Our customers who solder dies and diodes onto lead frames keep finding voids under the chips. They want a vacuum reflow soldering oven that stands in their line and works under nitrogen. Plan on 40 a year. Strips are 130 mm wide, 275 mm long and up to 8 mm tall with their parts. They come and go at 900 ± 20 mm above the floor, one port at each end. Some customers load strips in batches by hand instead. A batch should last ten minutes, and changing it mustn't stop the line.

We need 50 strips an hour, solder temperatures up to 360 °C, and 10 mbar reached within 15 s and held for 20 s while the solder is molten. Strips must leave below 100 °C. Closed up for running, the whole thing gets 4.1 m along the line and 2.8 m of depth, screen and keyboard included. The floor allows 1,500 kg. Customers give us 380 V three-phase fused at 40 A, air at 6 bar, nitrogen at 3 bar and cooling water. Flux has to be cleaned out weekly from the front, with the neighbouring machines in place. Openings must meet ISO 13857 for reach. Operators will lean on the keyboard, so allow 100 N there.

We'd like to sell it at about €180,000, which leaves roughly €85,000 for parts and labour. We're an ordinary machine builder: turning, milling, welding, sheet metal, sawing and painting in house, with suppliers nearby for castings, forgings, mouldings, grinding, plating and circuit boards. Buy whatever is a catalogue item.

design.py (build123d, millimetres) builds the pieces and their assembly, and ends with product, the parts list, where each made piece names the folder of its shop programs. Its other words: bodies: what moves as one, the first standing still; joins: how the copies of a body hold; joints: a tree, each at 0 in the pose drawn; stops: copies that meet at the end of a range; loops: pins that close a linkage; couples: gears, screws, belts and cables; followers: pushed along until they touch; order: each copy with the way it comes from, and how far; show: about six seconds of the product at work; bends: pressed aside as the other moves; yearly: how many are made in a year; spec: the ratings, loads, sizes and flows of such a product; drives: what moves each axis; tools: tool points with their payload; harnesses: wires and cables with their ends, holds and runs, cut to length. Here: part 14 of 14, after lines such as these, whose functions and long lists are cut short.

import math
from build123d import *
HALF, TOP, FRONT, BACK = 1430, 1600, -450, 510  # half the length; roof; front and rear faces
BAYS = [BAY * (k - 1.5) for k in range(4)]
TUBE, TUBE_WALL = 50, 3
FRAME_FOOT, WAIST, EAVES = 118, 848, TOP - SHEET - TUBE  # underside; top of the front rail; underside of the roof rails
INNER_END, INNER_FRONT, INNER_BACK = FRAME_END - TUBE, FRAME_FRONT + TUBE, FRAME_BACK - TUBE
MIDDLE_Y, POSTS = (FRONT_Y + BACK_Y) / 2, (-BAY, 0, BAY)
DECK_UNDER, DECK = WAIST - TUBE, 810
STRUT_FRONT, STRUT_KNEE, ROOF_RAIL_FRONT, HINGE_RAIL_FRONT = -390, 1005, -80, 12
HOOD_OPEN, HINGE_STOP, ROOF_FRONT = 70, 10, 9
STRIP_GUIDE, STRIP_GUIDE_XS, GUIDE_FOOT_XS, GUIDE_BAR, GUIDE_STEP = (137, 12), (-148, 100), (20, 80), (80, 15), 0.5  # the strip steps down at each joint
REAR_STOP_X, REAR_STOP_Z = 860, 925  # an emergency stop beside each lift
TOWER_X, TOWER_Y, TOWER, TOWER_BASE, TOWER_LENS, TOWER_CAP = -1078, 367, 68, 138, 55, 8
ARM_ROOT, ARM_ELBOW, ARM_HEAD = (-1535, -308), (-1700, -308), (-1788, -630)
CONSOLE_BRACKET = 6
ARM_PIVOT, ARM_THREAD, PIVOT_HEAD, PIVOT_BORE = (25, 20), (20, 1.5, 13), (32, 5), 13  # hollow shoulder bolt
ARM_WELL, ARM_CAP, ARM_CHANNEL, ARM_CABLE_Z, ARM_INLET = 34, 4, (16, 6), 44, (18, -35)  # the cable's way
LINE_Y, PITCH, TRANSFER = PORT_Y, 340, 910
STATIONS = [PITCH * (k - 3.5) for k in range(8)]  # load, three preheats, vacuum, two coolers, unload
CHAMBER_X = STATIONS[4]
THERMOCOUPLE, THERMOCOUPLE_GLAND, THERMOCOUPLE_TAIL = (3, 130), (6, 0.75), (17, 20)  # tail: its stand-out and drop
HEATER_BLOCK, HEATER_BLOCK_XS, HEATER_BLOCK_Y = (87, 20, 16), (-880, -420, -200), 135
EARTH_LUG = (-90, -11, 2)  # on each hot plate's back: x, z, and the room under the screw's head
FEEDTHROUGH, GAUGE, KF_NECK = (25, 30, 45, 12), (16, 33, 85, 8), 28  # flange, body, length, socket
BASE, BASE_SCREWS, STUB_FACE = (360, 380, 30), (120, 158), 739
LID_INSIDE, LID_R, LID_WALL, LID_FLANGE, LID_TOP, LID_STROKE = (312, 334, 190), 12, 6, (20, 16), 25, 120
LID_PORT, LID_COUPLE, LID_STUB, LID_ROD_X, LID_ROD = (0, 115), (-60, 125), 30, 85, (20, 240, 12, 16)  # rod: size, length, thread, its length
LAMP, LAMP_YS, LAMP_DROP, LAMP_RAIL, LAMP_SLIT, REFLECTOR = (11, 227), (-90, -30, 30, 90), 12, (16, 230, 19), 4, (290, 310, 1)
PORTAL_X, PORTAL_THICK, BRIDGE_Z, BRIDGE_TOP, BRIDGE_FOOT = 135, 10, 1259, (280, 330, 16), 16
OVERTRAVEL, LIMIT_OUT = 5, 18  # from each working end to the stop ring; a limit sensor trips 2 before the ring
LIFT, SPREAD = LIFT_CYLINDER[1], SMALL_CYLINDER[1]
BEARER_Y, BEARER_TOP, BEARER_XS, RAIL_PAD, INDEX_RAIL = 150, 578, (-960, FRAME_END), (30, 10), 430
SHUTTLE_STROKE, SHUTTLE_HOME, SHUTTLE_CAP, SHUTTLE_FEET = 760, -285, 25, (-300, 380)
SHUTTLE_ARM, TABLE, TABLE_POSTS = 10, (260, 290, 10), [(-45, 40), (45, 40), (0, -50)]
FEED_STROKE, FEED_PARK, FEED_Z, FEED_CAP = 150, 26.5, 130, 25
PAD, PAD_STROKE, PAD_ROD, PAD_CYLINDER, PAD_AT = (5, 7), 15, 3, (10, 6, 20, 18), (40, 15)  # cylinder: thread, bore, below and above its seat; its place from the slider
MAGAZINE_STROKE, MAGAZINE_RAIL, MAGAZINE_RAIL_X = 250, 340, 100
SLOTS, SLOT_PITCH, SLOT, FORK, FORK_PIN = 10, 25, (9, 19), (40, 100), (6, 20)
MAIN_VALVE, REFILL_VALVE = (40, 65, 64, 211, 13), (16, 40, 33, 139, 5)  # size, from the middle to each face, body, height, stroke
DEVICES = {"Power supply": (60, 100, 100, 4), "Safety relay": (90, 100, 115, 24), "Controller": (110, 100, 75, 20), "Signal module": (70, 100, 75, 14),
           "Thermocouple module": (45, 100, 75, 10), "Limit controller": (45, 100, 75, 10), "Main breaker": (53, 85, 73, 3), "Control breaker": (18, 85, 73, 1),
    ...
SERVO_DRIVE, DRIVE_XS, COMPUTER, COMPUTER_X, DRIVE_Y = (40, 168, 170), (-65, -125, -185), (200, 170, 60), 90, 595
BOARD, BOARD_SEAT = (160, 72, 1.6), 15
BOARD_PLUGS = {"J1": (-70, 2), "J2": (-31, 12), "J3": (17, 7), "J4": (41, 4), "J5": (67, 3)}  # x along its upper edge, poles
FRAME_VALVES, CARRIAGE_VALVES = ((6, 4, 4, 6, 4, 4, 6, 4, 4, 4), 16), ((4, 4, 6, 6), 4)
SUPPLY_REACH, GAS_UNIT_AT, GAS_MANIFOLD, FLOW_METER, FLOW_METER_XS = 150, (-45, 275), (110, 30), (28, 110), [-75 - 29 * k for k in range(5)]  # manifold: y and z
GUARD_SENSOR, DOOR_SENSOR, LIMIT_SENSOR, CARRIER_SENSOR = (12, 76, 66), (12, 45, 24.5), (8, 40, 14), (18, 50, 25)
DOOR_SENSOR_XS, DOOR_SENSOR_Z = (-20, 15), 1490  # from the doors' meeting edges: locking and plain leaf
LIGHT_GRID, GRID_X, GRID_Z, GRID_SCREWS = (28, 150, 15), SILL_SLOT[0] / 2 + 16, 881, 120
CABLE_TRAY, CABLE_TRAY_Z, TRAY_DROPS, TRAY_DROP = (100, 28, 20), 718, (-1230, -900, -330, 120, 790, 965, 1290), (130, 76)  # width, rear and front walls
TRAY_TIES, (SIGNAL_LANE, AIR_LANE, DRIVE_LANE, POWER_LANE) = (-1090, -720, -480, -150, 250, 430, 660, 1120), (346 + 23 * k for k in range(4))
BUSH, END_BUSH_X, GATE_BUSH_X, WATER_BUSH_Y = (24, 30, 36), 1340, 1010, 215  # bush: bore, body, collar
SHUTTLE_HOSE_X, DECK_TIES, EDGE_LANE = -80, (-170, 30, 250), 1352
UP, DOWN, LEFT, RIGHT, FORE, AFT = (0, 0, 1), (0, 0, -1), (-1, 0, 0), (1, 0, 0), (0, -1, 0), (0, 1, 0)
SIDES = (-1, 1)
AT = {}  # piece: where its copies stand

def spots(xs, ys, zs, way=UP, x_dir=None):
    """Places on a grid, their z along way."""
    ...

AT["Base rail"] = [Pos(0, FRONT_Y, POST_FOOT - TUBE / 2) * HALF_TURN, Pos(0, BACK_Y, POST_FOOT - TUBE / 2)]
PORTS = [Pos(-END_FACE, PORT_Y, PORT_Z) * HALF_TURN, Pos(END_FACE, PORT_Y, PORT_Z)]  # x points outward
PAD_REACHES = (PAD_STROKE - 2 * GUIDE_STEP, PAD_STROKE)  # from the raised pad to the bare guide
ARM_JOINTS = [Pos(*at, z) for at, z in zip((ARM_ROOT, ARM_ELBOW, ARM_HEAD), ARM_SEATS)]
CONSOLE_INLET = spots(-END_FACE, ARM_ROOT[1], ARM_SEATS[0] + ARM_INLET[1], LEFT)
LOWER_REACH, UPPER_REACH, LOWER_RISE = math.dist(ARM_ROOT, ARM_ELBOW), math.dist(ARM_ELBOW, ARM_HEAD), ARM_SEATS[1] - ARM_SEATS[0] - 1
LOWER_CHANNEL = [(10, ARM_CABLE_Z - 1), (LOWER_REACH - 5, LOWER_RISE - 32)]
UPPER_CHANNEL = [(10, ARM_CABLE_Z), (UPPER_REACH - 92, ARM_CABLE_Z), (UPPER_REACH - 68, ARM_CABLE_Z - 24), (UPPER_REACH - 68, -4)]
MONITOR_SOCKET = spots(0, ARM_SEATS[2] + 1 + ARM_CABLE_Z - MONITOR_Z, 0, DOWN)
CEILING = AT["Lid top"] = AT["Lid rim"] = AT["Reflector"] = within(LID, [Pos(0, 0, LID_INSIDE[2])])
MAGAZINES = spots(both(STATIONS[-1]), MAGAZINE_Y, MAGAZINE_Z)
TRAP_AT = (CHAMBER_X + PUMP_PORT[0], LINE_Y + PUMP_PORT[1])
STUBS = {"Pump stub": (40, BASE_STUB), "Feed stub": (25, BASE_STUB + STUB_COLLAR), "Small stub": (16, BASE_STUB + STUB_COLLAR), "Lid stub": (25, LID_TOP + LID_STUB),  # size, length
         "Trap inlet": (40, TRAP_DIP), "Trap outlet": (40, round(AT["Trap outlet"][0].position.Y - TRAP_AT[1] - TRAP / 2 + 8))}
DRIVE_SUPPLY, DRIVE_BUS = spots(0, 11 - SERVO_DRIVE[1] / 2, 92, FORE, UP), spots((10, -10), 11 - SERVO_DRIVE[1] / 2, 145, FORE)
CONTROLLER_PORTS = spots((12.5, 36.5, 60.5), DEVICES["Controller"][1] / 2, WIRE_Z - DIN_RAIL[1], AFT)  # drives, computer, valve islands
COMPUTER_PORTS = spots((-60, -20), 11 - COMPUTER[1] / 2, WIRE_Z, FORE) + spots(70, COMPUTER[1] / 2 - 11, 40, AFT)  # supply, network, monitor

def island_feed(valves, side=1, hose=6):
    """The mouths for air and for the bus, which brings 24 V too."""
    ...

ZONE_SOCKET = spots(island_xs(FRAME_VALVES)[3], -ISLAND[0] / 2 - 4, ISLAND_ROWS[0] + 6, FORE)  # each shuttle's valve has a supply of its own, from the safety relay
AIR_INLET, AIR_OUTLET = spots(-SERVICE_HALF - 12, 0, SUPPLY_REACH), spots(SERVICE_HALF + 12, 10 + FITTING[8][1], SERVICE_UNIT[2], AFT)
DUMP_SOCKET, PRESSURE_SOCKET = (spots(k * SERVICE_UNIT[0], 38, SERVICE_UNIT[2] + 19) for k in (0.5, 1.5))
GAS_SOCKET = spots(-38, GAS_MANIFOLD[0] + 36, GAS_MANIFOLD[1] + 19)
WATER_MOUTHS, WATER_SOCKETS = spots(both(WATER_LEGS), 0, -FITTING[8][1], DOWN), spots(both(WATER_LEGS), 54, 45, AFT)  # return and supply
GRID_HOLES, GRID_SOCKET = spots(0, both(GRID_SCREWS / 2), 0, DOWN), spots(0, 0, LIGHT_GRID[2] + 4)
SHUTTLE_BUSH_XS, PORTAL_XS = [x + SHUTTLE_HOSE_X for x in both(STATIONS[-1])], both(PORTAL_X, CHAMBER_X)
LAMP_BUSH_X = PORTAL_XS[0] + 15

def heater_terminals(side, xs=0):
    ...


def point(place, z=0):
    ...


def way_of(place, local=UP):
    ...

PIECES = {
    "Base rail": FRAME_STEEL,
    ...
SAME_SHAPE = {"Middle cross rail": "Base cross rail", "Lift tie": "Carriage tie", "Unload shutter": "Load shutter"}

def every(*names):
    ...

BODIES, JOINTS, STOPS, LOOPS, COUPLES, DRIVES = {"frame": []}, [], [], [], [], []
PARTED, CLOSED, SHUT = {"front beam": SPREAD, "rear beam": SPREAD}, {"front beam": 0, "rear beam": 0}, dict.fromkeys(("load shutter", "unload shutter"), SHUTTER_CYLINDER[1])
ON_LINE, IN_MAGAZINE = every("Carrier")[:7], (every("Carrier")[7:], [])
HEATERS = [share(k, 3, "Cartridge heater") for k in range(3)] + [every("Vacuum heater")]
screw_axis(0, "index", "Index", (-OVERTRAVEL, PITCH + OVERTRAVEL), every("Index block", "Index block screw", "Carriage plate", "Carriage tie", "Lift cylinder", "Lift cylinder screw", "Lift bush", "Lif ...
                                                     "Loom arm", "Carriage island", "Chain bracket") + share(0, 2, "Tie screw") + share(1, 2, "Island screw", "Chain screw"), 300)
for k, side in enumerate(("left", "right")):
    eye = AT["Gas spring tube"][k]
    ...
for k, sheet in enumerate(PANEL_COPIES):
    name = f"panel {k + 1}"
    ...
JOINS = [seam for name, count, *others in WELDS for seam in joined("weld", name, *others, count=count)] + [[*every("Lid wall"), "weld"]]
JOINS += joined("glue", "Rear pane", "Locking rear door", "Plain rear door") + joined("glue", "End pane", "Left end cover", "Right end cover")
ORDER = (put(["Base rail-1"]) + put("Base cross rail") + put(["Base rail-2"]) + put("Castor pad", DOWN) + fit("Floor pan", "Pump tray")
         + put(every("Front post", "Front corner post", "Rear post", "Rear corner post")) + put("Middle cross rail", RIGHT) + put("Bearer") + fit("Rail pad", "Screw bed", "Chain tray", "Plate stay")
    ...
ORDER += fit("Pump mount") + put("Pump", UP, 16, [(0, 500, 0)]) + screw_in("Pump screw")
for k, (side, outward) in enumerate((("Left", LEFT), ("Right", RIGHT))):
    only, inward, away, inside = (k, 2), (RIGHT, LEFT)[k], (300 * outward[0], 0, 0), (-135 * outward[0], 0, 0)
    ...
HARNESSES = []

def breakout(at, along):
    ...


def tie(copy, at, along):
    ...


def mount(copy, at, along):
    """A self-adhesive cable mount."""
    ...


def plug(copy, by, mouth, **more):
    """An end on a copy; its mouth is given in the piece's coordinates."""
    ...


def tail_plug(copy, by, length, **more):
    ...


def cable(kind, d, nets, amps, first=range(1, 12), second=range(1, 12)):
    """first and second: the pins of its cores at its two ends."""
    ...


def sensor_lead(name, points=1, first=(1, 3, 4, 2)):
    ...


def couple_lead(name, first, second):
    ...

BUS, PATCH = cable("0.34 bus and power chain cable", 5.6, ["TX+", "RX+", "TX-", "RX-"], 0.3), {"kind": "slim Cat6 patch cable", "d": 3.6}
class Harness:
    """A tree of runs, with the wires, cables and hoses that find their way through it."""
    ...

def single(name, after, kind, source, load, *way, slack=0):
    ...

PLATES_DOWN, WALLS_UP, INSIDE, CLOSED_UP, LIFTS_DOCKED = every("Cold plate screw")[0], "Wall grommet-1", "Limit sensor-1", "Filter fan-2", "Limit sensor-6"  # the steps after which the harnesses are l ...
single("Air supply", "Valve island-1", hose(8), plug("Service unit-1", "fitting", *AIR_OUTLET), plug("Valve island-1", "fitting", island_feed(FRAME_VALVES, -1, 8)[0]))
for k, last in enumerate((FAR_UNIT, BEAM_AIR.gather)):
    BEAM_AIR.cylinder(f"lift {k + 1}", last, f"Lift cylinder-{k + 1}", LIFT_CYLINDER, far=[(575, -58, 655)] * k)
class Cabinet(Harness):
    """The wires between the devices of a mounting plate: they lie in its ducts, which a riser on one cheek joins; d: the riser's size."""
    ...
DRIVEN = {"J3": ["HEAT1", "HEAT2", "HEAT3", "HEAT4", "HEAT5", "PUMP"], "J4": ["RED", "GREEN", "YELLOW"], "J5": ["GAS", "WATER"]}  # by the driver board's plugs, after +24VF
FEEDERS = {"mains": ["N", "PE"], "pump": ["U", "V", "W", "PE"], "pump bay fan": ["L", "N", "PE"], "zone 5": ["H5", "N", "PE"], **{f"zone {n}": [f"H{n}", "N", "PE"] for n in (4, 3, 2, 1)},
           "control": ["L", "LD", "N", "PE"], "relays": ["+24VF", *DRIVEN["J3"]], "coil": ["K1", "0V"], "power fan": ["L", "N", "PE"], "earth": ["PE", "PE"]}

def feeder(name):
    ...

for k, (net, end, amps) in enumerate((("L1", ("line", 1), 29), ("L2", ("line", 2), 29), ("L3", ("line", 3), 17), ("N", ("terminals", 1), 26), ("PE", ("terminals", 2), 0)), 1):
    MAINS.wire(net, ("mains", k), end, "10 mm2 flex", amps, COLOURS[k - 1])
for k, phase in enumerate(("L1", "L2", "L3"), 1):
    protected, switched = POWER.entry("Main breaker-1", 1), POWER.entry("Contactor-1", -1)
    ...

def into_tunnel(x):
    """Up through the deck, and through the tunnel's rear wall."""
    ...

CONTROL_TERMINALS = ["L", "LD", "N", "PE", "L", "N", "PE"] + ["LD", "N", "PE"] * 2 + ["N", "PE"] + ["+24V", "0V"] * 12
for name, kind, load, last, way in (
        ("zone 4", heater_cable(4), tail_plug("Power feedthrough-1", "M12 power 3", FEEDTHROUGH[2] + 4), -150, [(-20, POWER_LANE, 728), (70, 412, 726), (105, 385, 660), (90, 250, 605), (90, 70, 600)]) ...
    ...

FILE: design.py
# The leads of the cartridges, and of what lies in the vacuum; there all joints are potted, since bare 230 V would glow at a few mbar
INNER_PINS = Pos(0, 0, -KF_NECK)

for zone, x in enumerate((*HEATER_BLOCK_XS, CHAMBER_X - 35), 1):
    leads = Harness(f"Cartridges {zone}", PLATES_DOWN)
    if zone < 4:
        feed, way, (y, z) = plug(f"Heater block-{zone}", "ferrule", *heater_terminals(-1), pitch=7), [breakout((x, HEATER_BLOCK_Y - 30, 845), UP)], (122, 860)
    else:
        feed, way, (y, z) = plug("Power feedthrough-1", "weld", INNER_PINS, pitch=7), [(90, 20, 828), (100, 38, 851), breakout((x, 80, 851), (0.5, 0.85, 0))], (98, 852)
    fork = leads.lead(leads.add(feed, "feed"), *way)
    for k, copy in enumerate(HEATERS[zone - 1], 1):
        end = plug(copy, "lead", Pos(0, 0, 5), pitch=3)
        leads.lead(fork, (x + (end["at"][0] - x) / 4, y, z), (end["at"][0], y, z + 4), (end["at"][0], 105, 884), leads.add(end, copy.lower()), dressed=True)
        for pole, net in enumerate(FEEDERS[f"zone {zone}"][:2]):
            leads.wire(net, ("feed", k + 5 * pole if zone < 4 else pole + 1), (copy.lower(), pole + 1), "0.5 mm2 PTFE", 2.6, "white")
    stud = AT["Plate earth screw"][zone - 1]  # the plate stands on ceramic, so it has an earth wire of its own, with slack for its growth
    lug = point(stud, -EARTH_LUG[2])
    leads.lead(fork, (x + (lug[0] - x) / 4, y, z), (lug[0], y, z + 4), (lug[0], 99, 870), (lug[0], lug[1] + 1, 880),
               leads.add({"on": f"Plate earth screw-{zone}", "by": "ring M5", "at": lug, "out": list(DOWN), "row": way_of(stud)}, "lug"), dressed=True)
    leads.wire("PE", ("feed", 11 if zone < 4 else 3), ("lug", 1), "2.5 mm2 PTFE flex", 0)
LAMPS = Harness("Lamps", "@bridge")
LAMP_FORK = LAMPS.lead(LAMPS.add(plug("Lamp feedthrough-1", "weld", INNER_PINS, pitch=8), "feed"), breakout(point(CEILING[0] * Pos(0, LID_PORT[1] + 6, -4)), UP), dressed=True)
for pole, s in enumerate(SIDES, 1):
    last, before = LAMP_FORK, ("feed", pole)
    for k in reversed(range(len(LAMP_YS))):
        way = [(50, 140, -22), (141, 140, -12), (141, LAMP_YS[k], -12)] if last == LAMP_FORK else [(141, LAMP_YS[k + 1], -12), (141, LAMP_YS[k], -12)]
        last = LAMPS.lead(last, *[point(CEILING[0] * Pos(s * x, y, z)) for x, y, z in way], LAMPS.add(plug(f"Lamp-{k + 1}", "lead", *spots(0, 0, s * LAMP[1] / 2, (0, 0, s))), f"lamp {k + 1} {'AB'[s > 0]}"), dressed=True)
        LAMPS.wire(FEEDERS["zone 5"][s > 0], before, before := (last, 1), "0.75 mm2 PTFE", 2.2 * (k + 1), "white")
COUPLE_TAIL = spots(0, *THERMOCOUPLE_TAIL[::-1], AFT)[0]
single("Chamber thermocouple", PLATES_DOWN, cable("0.22 PTFE type K thermocouple cable", 3, ["T4+", "T4-", "U4+", "U4-"], 0), plug("Sensor feedthrough-1", "weld", INNER_PINS, pitch=4),
       plug("Thermocouple-4", "lead", COUPLE_TAIL), (90, -100, 828), (93, -96, 845), (108, -78, 851), (150, 0, 849), (195, 80, 848))

# Control
CONTROL, FREE_TERMINALS = Cabinet("Control", WALLS_UP, 0, 25), list(enumerate(CONTROL_TERMINALS))


def supply(to, nets, size, amps, first=1):
    """Wires from the terminal row to a device's side, or to a plug from its pin first on."""
    for pin, net in enumerate(nets, first):
        k, _ = FREE_TERMINALS.pop([pair[1] for pair in FREE_TERMINALS].index(net))
        load = (to, pin) if isinstance(to, str) else CONTROL.entry(*to)
        CONTROL.wire(net, CONTROL.terminal("Terminal row-1", 1, k), load, size, amps * (net != "PE"), "red" if net == "+24V" else "black")


def board_plug(ref):
    return CONTROL.tap(ref, {**plug("Driver board-1", "pluggable", *spots(BOARD_PLUGS[ref][0], BOARD[1] / 2, 5, AFT)), "board": "Driver board-1", "ref": ref})


def field(name, device, side, kind, load, last, *way, beside=None):
    """A cable from the next free terminals of a device; beside: the end whose way from the duct it shares."""
    ends = [CONTROL.entry(f"{device}-1", side, beside or f"{name} feed") for _ in kind["cores"]]
    return CONTROL.link(name, {**kind, "cores": [[net, str(pin), *rest] for (_, pin), (net, _, *rest) in zip(ends, kind["cores"])]}, ends[0][0], load, last=last, far=way)


def pair_lead(nets, amps, first=(1, 2)):
    return cable("0.25 cable", 3.8, nets, amps, first, (1, 4))


supply(("Power supply-1", -1), ("L", "N", "PE"), "1 mm2 flex", 1.2)
supply(("Power supply-1", 1), ("+24V", "0V"), "1.5 mm2 flex", 6.3)
for device_name in list(DEVICES)[1:6]:
    supply((f"{device_name}-1", -1), ("+24V", "0V"), "0.5 mm2", 0.3)
supply(board_plug("J1"), ("+24V", "0V"), "0.5 mm2", 0.7)
supply(CONTROL.tap("computer", plug("Computer-1", "pluggable 5.08 2", COMPUTER_PORTS[0])), ("+24V", "0V"), "0.75 mm2", 2)
for pin, net in enumerate(["+24VF"] + [f"Q_{net}" for net in sum(DRIVEN.values(), [])], 1):
    CONTROL.wire(net, CONTROL.entry("Signal module-1", -1), (board_plug("J2"), pin), "0.25 mm2", 0.005, "white")
for k, drive in enumerate(every("Servo drive")):
    end = CONTROL.tap(drive.lower(), plug(drive, "pluggable 5.08 7", *DRIVE_SUPPLY))
    supply(end, ("LD", "N", "PE"), "1.5 mm2 flex", 1.7)
    supply(end, ("+24V", "0V"), "0.5 mm2", 0.3, first=4)
    for n in range(2):
        CONTROL.wire(f"STO{k + 1}{'AB'[n]}", CONTROL.entry("Safety relay-1", -1), (end, 6 + n), "0.25 mm2", 0.03, "yellow")
    if k:
        single(f"Drive bus {k}", INSIDE, PATCH, plug(f"Servo drive-{k}", "RJ45", DRIVE_BUS[1]), plug(drive, "RJ45", DRIVE_BUS[0]),
               point(AT["Servo drive"][k] * Pos(30, -SERVO_DRIVE[1] / 2 - 38, 145)), slack=4)
PORTS = [CONTROL.tap(f"port {k}", plug("Controller-1", "RJ45", port)) for k, port in enumerate(CONTROLLER_PORTS, 1)]
CONTROL.link("drive bus", PATCH, PORTS[0], CONTROL.tap("drive bus", plug("Servo drive-1", "RJ45", DRIVE_BUS[0])))
CONTROL.link("network", PATCH, PORTS[1], CONTROL.tap("network", plug("Computer-1", "RJ45", COMPUTER_PORTS[1])))
CONTROL.wire("SAFE", CONTROL.entry("Safety relay-1", -1), CONTROL.entry("Limit controller-1", -1), "0.5 mm2", 0.3, "yellow")
ROOT = CONTROL.lead(CONTROL.top, breakout((TRAY_DROPS[0] - 20, SIGNAL_LANE + 14, 695), UP), cover="braid")
SIGNAL_TIES = CONTROL.lane(ROOT, SIGNAL_LANE, TRAY_TIES[:4], 23, (TRAY_DROPS[0] + 45, SIGNAL_LANE + 8, CABLE_TRAY_Z + 22))
SIGNAL_TIES |= CONTROL.lane(SIGNAL_TIES[-150], SIGNAL_LANE, TRAY_TIES[4:], 16)
POWER_FORK = CONTROL.lead(SIGNAL_TIES[-480], (-395, SIGNAL_LANE + 12, 732), breakout((-375, AIR_LANE + 15, 700), UP))
CONTROL.link("relays", cable("0.25 cable", 5.6, FEEDERS["relays"], 0.15), board_plug("J3"), feeder("relays"), last=POWER_FORK)
field("coil", "Limit controller", -1, cable("0.25 cable", 3.8, FEEDERS["coil"], 0.3), feeder("coil"), POWER_FORK)
CHAMBER_FORK = CONTROL.lead(SIGNAL_TIES[-150], (-20, SIGNAL_LANE + 8, 727), (65, SIGNAL_LANE + 10, 726), (75, 330, 650), mount("Bearer-2", (60, LINE_Y + BEARER_Y, BEARER_TOP + 3), FORE))
for zone, last in enumerate((-1090, -480, -480, None, -150), 1):
    if zone == 5:  # the lamps' couple goes up the bridge, and follows the lid in a loop
        load, x = plug("Lid thermocouple-1", "push-pull 4", COUPLE_TAIL), PORTAL_XS[0] + PORTAL_THICK / 2 + 3
        way = (SIGNAL_TIES[last], (22, SIGNAL_LANE + 12, 738), (LAMP_BUSH_X + 7, AIR_LANE, DECK_UNDER - 4), (LAMP_BUSH_X + 7, AIR_LANE - 4, DECK + 14), tie("Portal-1", (x, 265, 1050), UP),
               (x + 15, 285, 1160), (85, 270, 1225), (105, 220, 1215))
    elif last:
        load = plug(f"Thermocouple-{zone}", "push-pull 4", COUPLE_TAIL)
        way = SIGNAL_TIES[last], *into_tunnel(HEATER_BLOCK_XS[zone - 1] + 5), (HEATER_BLOCK_XS[zone - 1] + 5, 195, 840), (load["at"][0], 126, 834)
    else:
        load, way = tail_plug("Sensor feedthrough-1", "M12 4", FEEDTHROUGH[2] + 4), (CHAMBER_FORK, (70, -60, 605))
    end = field(f"couple {zone}", "Thermocouple module", 1, couple_lead(f"T{zone}", (1, 2), (1, 2)), load, *way, beside="couple 1 feed")
    field(f"cut-out {zone}", "Limit controller", 1, couple_lead(f"U{zone}", (1, 2), (3, 4)), end, None, beside="cut-out 1 feed")
field("gauge", "Controller", -1, sensor_lead("gauge"), tail_plug("Vacuum gauge-1", "M8 4", GAUGE[2] + 4), CHAMBER_FORK, (140, -120, 592))
AIR_FORK = CONTROL.lead(SIGNAL_TIES[660], (905, SIGNAL_LANE + 20, 728), (945, 410, 660), breakout((935, 410, 420), UP))
CONTROL.link("island", BUS, PORTS[2], plug("Valve island-1", "M12 4", island_feed(FRAME_VALVES, -1)[1]), last=AIR_FORK, far=[(885, 360, 305)])
field("dump valve", "Safety relay", -1, pair_lead(["DUMP", "0V"], 0.1), plug("Service unit-1", "M8 4", *DUMP_SOCKET), AIR_FORK, beside="safety relay-1 below 2")
field("shuttle zones", "Safety relay", -1, cable("0.14 flex cable", 3.4, ["LOAD ZONE", "0V", "UNLOAD ZONE"], 0.1, second=(1, 3, 4)), plug("Valve island-1", "M8 4", *ZONE_SOCKET), AIR_FORK,
      (885, 335, 315), beside="safety relay-1 below 2")
field("air pressure", "Controller", -1, pair_lead(["+24V", "AIR"], 0.01), plug("Service unit-1", "M8 4", *PRESSURE_SOCKET), AIR_FORK)
WATER_FORK = CONTROL.lead(SIGNAL_TIES[1120], (1235, SIGNAL_LANE + 15, 726), (1265, 385, 660), breakout((1225, 385, 500), UP))
for pin, (net, load) in enumerate(zip(DRIVEN["J5"], (plug("Gas unit-1", "M8 4", *GAS_SOCKET), plug("Water unit-1", "M8 4", WATER_SOCKETS[1]))), 2):
    CONTROL.link(f"{net.lower()} valve", pair_lead(["+24VF", net], 0.2, (1, pin)), board_plug("J5"), load, last=WATER_FORK)
field("water flow", "Controller", -1, pair_lead(["+24V", "FLOW"], 0.01), plug("Water unit-1", "M8 4", WATER_SOCKETS[0]), WATER_FORK)


def along_deck_edge(loom, s, start, *way, d, fork=False):
    """Up through the bush at one end of the deck and forward along its edge; gives the fork over the bush, if any, and the hold at the front."""
    bush = (s * END_BUSH_X, AIR_LANE, DECK + 10)
    bush = loom.add(breakout(bush, UP)) if fork else bush
    return bush, loom.lead(start, *way, (s * END_BUSH_X, AIR_LANE, DECK_UNDER - 6), bush, (s * EDGE_LANE, AIR_LANE - 40, DECK + 45),
                           *[tie("Deck-1", (s * EDGE_LANE, y, DECK + d / 2), FORE) for y in DECK_TIES[::-1]], **({"cover": "braid"} if fork else {}))


LEFT_BUSH, LEFT_FRONT = along_deck_edge(CONTROL, -1, ROOT, (-1295, AIR_LANE, 748), d=11, fork=True)
RIGHT_BUSH, RIGHT_FRONT = along_deck_edge(CONTROL, 1, SIGNAL_TIES[1120], (1295, AIR_LANE, 748), d=4, fork=True)
EAVES_FORKS = []
way = [LEFT_BUSH, mount("Rear corner post-1", (4 - INNER_END, INNER_BACK + 10, 1200), UP), (-1368, INNER_BACK + 8, 1430), (-1340, INNER_BACK + 6, EAVES - 35), (-1270, INNER_BACK + 6, EAVES - 7)]
for k, x in enumerate(BAYS):
    if k:
        way = [EAVES_FORKS[-1], mount(f"Rear post-{k}", (POSTS[k - 1], INNER_BACK - 2, EAVES - 8), RIGHT)]
    EAVES_FORKS.append(CONTROL.lead(*way, mount("Roof back rail-1", (x - 130, INNER_BACK + 6, EAVES - 4), RIGHT), breakout((x - 90, INNER_BACK + 6, EAVES - 4), RIGHT)))
CONTROL.link("tower", cable("0.25 cable", 4.6, ["+24VF", *DRIVEN["J4"]], 0.1), board_plug("J4"), plug("Tower base-1", "M8 4", *spots(0, 0, 40, DOWN), after="@roof"), last=EAVES_FORKS[0], far=[(TOWER_X - 12, TOWER_Y + 15, EAVES)])
CORNER = CONTROL.lead(LEFT_FRONT, (-1358, -290, 818), mount("Strut stub-1", (5 - INNER_END, STRUT_FRONT + 42, 870), UP), breakout((8 - INNER_END, STRUT_FRONT + 48, 900), (0.2, 0.4, 0.9)), cover="braid")
GUARDS = [[(copy, DOOR_SENSOR, EAVES_FORKS[k // 2], (place.position.X - 15, INNER_BACK - 25, DOOR_SENSOR_Z + 25)) for k, (copy, place) in enumerate(zip(every("Door sensor"), AT["Door sensor"]))],
          [("Guard sensor-1", GUARD_SENSOR, CORNER, (-1345, -315, 940)), ("Guard sensor-2", GUARD_SENSOR, LEFT_FRONT, (-1357, -215, 870)), ("Guard sensor-3", GUARD_SENSOR, RIGHT_FRONT, (1357, -215, 870))],
          [("Guard sensor-4", GUARD_SENSOR, LEFT_BUSH, (-1332, 372, 930))], [("Guard sensor-5", GUARD_SENSOR, RIGHT_BUSH, (1332, 372, 930))]]  # rear doors; hood and end doors; each lift's hood
for chain in GUARDS:  # each switch passes on the two channels of the next
    end = None
    for copy, size, last, way in chain:
        lead, load = sensor_lead(copy.lower(), 2, (1, 3, 5, 6)), tail_plug(copy, "M8 8", size[1], after=INSIDE)
        end = CONTROL.link(copy.lower(), lead, end, load, last=last, far=[way]) if end else field(copy.lower(), "Safety relay", 1, lead, load, last, way)
last, common = CORNER, CONTROL.entry("Signal module-1", 1)
for k in (5, *range(5)):  # the stop button, and the five above it
    place, name = AT["Contact block"][k], f"button {k + 1}"
    fork = point(place * Pos(25, 55, 38))
    last, *way = (last, fork) if k == 4 else [CONTROL.lead(last, breakout(fork, way_of(place, AFT)))]
    CONTROL.lead(last, *way, CONTROL.add(plug(f"Contact block-{k + 1}", "ferrule", *spots(0, 19, 36, AFT), pitch=6, after="@left wall"), name), dressed=True)
    if k < 5:
        CONTROL.wire("+24V", common, common := (name, 1), "0.25 mm2", 0.03, "red")
        CONTROL.wire(name.upper(), CONTROL.entry("Signal module-1", 1), (name, 2), "0.25 mm2", 0.01, "white")
for k, (s, tied, end_bush) in enumerate(zip(SIDES, (-720, 660), (LEFT_BUSH, RIGHT_BUSH)), 1):  # the stop button and the light grid at each lift
    x, feed = s * (GATE_BUSH_X - 5), f"guard sensor-{k + 3} feed"
    fork = CONTROL.lead(SIGNAL_TIES[tied], (x - 45 * s, SIGNAL_LANE + 10, 755), (x, AIR_LANE + 6, DECK_UNDER - 6), breakout((x, AIR_LANE + 6, DECK + 8), UP), cover="sleeve")
    CONTROL.lead(fork, (s * 975, 405, DECK + 30), mount("Deck-1", (s * 925, 420, DECK + 3), RIGHT), (s * (REAR_STOP_X + 10), 460, 850),
                 CONTROL.add(plug(f"Contact block-{k + 6}", "ferrule", *spots(0, 19, 36, AFT), pitch=6, after="@sill"), f"button {k + 6}"), cover="sleeve")
    outputs = [CONTROL.entry("Safety relay-1", 1, feed)[1] for _ in range(2)]  # the grid shares the supply of the hood's switch
    for half, kind, last, out in (("receiver", sensor_lead(f"grid {k}", 2, (1, 2, *outputs)), end_bush, 1), ("sender", sensor_lead(f"grid {k}", 0, (1, 2)), fork, -1)):
        CONTROL.link(f"grid {half} {k}", kind, feed, plug(f"Grid {half}-{k}", "M8 4", *GRID_SOCKET, after="@sill"), last=last, far=[(s * (STATIONS[-1] + out * GRID_X - 6), 405, GRID_Z - 10)])
for pin, channel in ((1, "STOP A"), (3, "STOP B")):  # each channel runs through all three
    ends = [CONTROL.entry("Safety relay-1", 1), *[(f"button {k}", pin + n) for k in (6, 7, 8) for n in (0, 1)], CONTROL.entry("Safety relay-1", 1)]
    for n, (a, b) in enumerate(zip(ends[::2], ends[1::2]), 1):
        CONTROL.wire(f"{channel}{n}", a, b, "0.25 mm2", 0.01, "white")
CONTROL.dress()

# The monitor's cable twists in the hollow pivots of the arm
CONSOLE = Harness("Console", "@tray")
_, CONSOLE_FRONT = along_deck_edge(CONSOLE, -1, CONSOLE.add(plug("Computer-1", "RJ45", COMPUTER_PORTS[2]), "computer"), (-1250, 325, 750), d=4)
ARM_WAY = [(-1335, -260, 850), (-1355, -318, 915), mount("Console bracket-1", (-HALF + 20, STRUT_FRONT + TUBE + CONSOLE_BRACKET + 2.5, 934), LEFT),
           *[point(CONSOLE_INLET[0] * Pos(0, 5, z)) for z in (-15, 8)], (ARM_ROOT[0] + 7, ARM_ROOT[1], 943)]
for k, (link, channel) in enumerate((("Lower arm", LOWER_CHANNEL), ("Upper arm", UPPER_CHANNEL), ("Monitor head", None))):
    ARM_WAY += [point(ARM_JOINTS[k], z) for z in (-ARM_THREAD[2], ARM_PIVOT[1] + PIVOT_HEAD[1])]
    if channel:
        a, b = (Vector(x, ARM_CHANNEL[1] - 2, z) for x, z in channel[:2])
        ARM_WAY += [mount(f"{link}-1", point(AT[link][0] * Pos(a + (b - a) * part)), way_of(AT[link][0], tuple((b - a).normalized()))) for part in (0.25, 0.75)]
    if link == "Upper arm":
        ARM_WAY += [point(AT[link][0] * Pos(UPPER_REACH - x, 0, z)) for x, z in ((82, 34), (67, -2), (32, -38))]
CONSOLE.link("monitor", {**PATCH, "amps": 1}, "computer", plug("Monitor-1", "RJ45", *MONITOR_SOCKET), last=CONSOLE_FRONT, far=ARM_WAY)

product = {
    "name": "In-line vacuum reflow soldering oven",
    "yearly": 40,
    "pieces": {name: entry if "bought" in entry else {"folder": SAME_SHAPE.get(name, name).lower().replace(" ", "_"), **entry} for name, entry in PIECES.items()},
    "bodies": BODIES, "joins": JOINS, "joints": JOINTS, "stops": STOPS, "loops": LOOPS, "couples": COUPLES, "drives": DRIVES,
    "followers": [{"joint": f"carrier {k + 1}", "between": [ON_LINE[k], "Finger plate-1"], "toward": -1} for k in range(len(ON_LINE))],
    "bends": [[seal, post] for seal, post in zip(every("Slot seal"), every("Beam post"))],
    "tools": [{"on": "Finger plate-1", "at": [STATIONS[3], LINE_Y, TRANSFER], "payload_kg": 21},
              *[{"on": copy, "at": point(place, TABLE[2]), "payload_kg": 3} for copy, place in zip(every("Shuttle table"), AT["Shuttle table"])],
              *[{"on": copy, "at": point(place), "payload_kg": 30} for copy, place in zip(every("Fork")[::2], MAGAZINES)]],
    # Supplies: 380 V, three phases, N and PE, 29 A, by 5 x 10 mm2 through the mains gland to isolator, main breaker (C40) and contactor;
    #   230 V from phase and N; 24 V 10 A from the power supply, of which 6.3 A are drawn; air 6 bar, gas 3 bar and water 3 bar at the service plate.
    # Four hot plates, 3 kW 13 A each, and the lamps, 2 kW 9 A: zone breaker and heater relay, each cable with its earth core. Pump, 1.1 kW 2.6 A: pump starter.
    # Index and magazine motors, 400 W 2.8 A: a servo drive each, which also takes the brake and the axis's sensors. Three fans, 230 V 0.1 A.
    # Cylinders, vacuum valves and their switches: two valve islands on the controller's bus, 24 V 1 W a coil.
    # Heater relays, pump starter, tower, gas and water valves: signal module and driver board, 24 V 0.7 A in all.
    # Each thermocouple has two pairs: one for its module, one for the limit controller, which opens the contactor's coil.
    # Three stop buttons and the interlocks of hood, end doors and all eight rear doors: two channels of the safety relay; it drops contactor, drives and air.
    # Each lift is a zone of its own: its hood drops only its drive and its shuttle's valve, and arms the light grid in its slot, which drops index and air.
    # Monitor, 24 V 1 A, and keyboard: the computer, by one cable through the arm.
    "harnesses": HARNESSES, "order": ORDER,
    "show": [{"move": {"hood": HOOD_OPEN, **PARTED, "load pad": PAD_REACHES[0], "unload feeder": FEED_STROKE}, "seconds": 0.7},
             {"move": {"lid": LID_STROKE, **SHUT, "load feeder": FEED_STROKE, "unload pad": PAD_STROKE - GUIDE_STEP}, "seconds": 0.7},
             {"move": {"main valve": MAIN_VALVE[4], "load pad": 0, "unload feeder": 0}, "seconds": 0.3},
             {"move": {"main valve": 0, "refill valve": REFILL_VALVE[4], "load feeder": 0, "unload pad": 0, "unload shuttle": SHUTTLE_STROKE}, "seconds": 0.6},
             {"move": {"lid": 0, "unload shuttle": 0, "refill valve": 0}, "seconds": 0.7},
             {"move": dict.fromkeys(SHUT, 0), "seconds": 0.3},
             {"move": CLOSED, "seconds": 0.3},
             {"move": {"lift": LIFT}, "seconds": 0.3},
             {"move": {"index": PITCH, "unload magazine": OVERTRAVEL - MAGAZINE_STROKE}, "seconds": 1},
             {"move": {"lift": 0}, "seconds": 0.3},
             {"move": PARTED, "seconds": 0.3},
             {"move": {**SHUT, "load shuttle": SHUTTLE_STROKE}, "seconds": 0.7},
             {"move": {"load magazine": -9 * SLOT_PITCH}, "seconds": 0.5}],
    "spec": {
        "grams": 1100000,
        "size": [3664, 2486, 1911], "volts": 380, "watts": 15000,
        "mates": [*[[copy, f"KF{size} flange", point(place), way_of(place)] for name, (size, _) in STUBS.items() for copy, place in zip(every(name), AT[name])],
                  ["Exhaust connector-1", "KF25 flange", point(AT["Exhaust connector"][0], SUPPLY_REACH), way_of(AT["Exhaust connector"][0])], ["Monitor head-1", "VESA 100"]],
        "vacuum": every("Chamber base", "Lid flange", "Lid wall", "Lid rim", "Lid top", "Trap body", "Trap head", "Trap flange", "Trap bowl", *STUBS),
        "mbar": 0.1, "range_c": [20, 400], "hot": {copy: degrees for k, degrees in enumerate((160, 220, 260, 400)) for copy in HEATERS[k]},
        "flows": [{"of": "vacuum", "bar": 1, "in": [*TRAP_AT, DECK + BASE[2] - 5], "out": point(AT["Bellows"][0], 20), "open": {"main valve": MAIN_VALVE[4]}, "shut": {"main valve": 0}, "bore": 12},
                  {"of": "air", "bar": 6, "in": point(AT["Service unit"][0] * AIR_INLET[0], -3), "out": point(AT["Service unit"][0] * AIR_OUTLET[0], -3), "bore": 6}],
        "work": [{"drive": "lid", "by": "fluid", "out": "lid", "travel": LID_STROKE, "newtons": 100, "rated": 690}],
    },
}
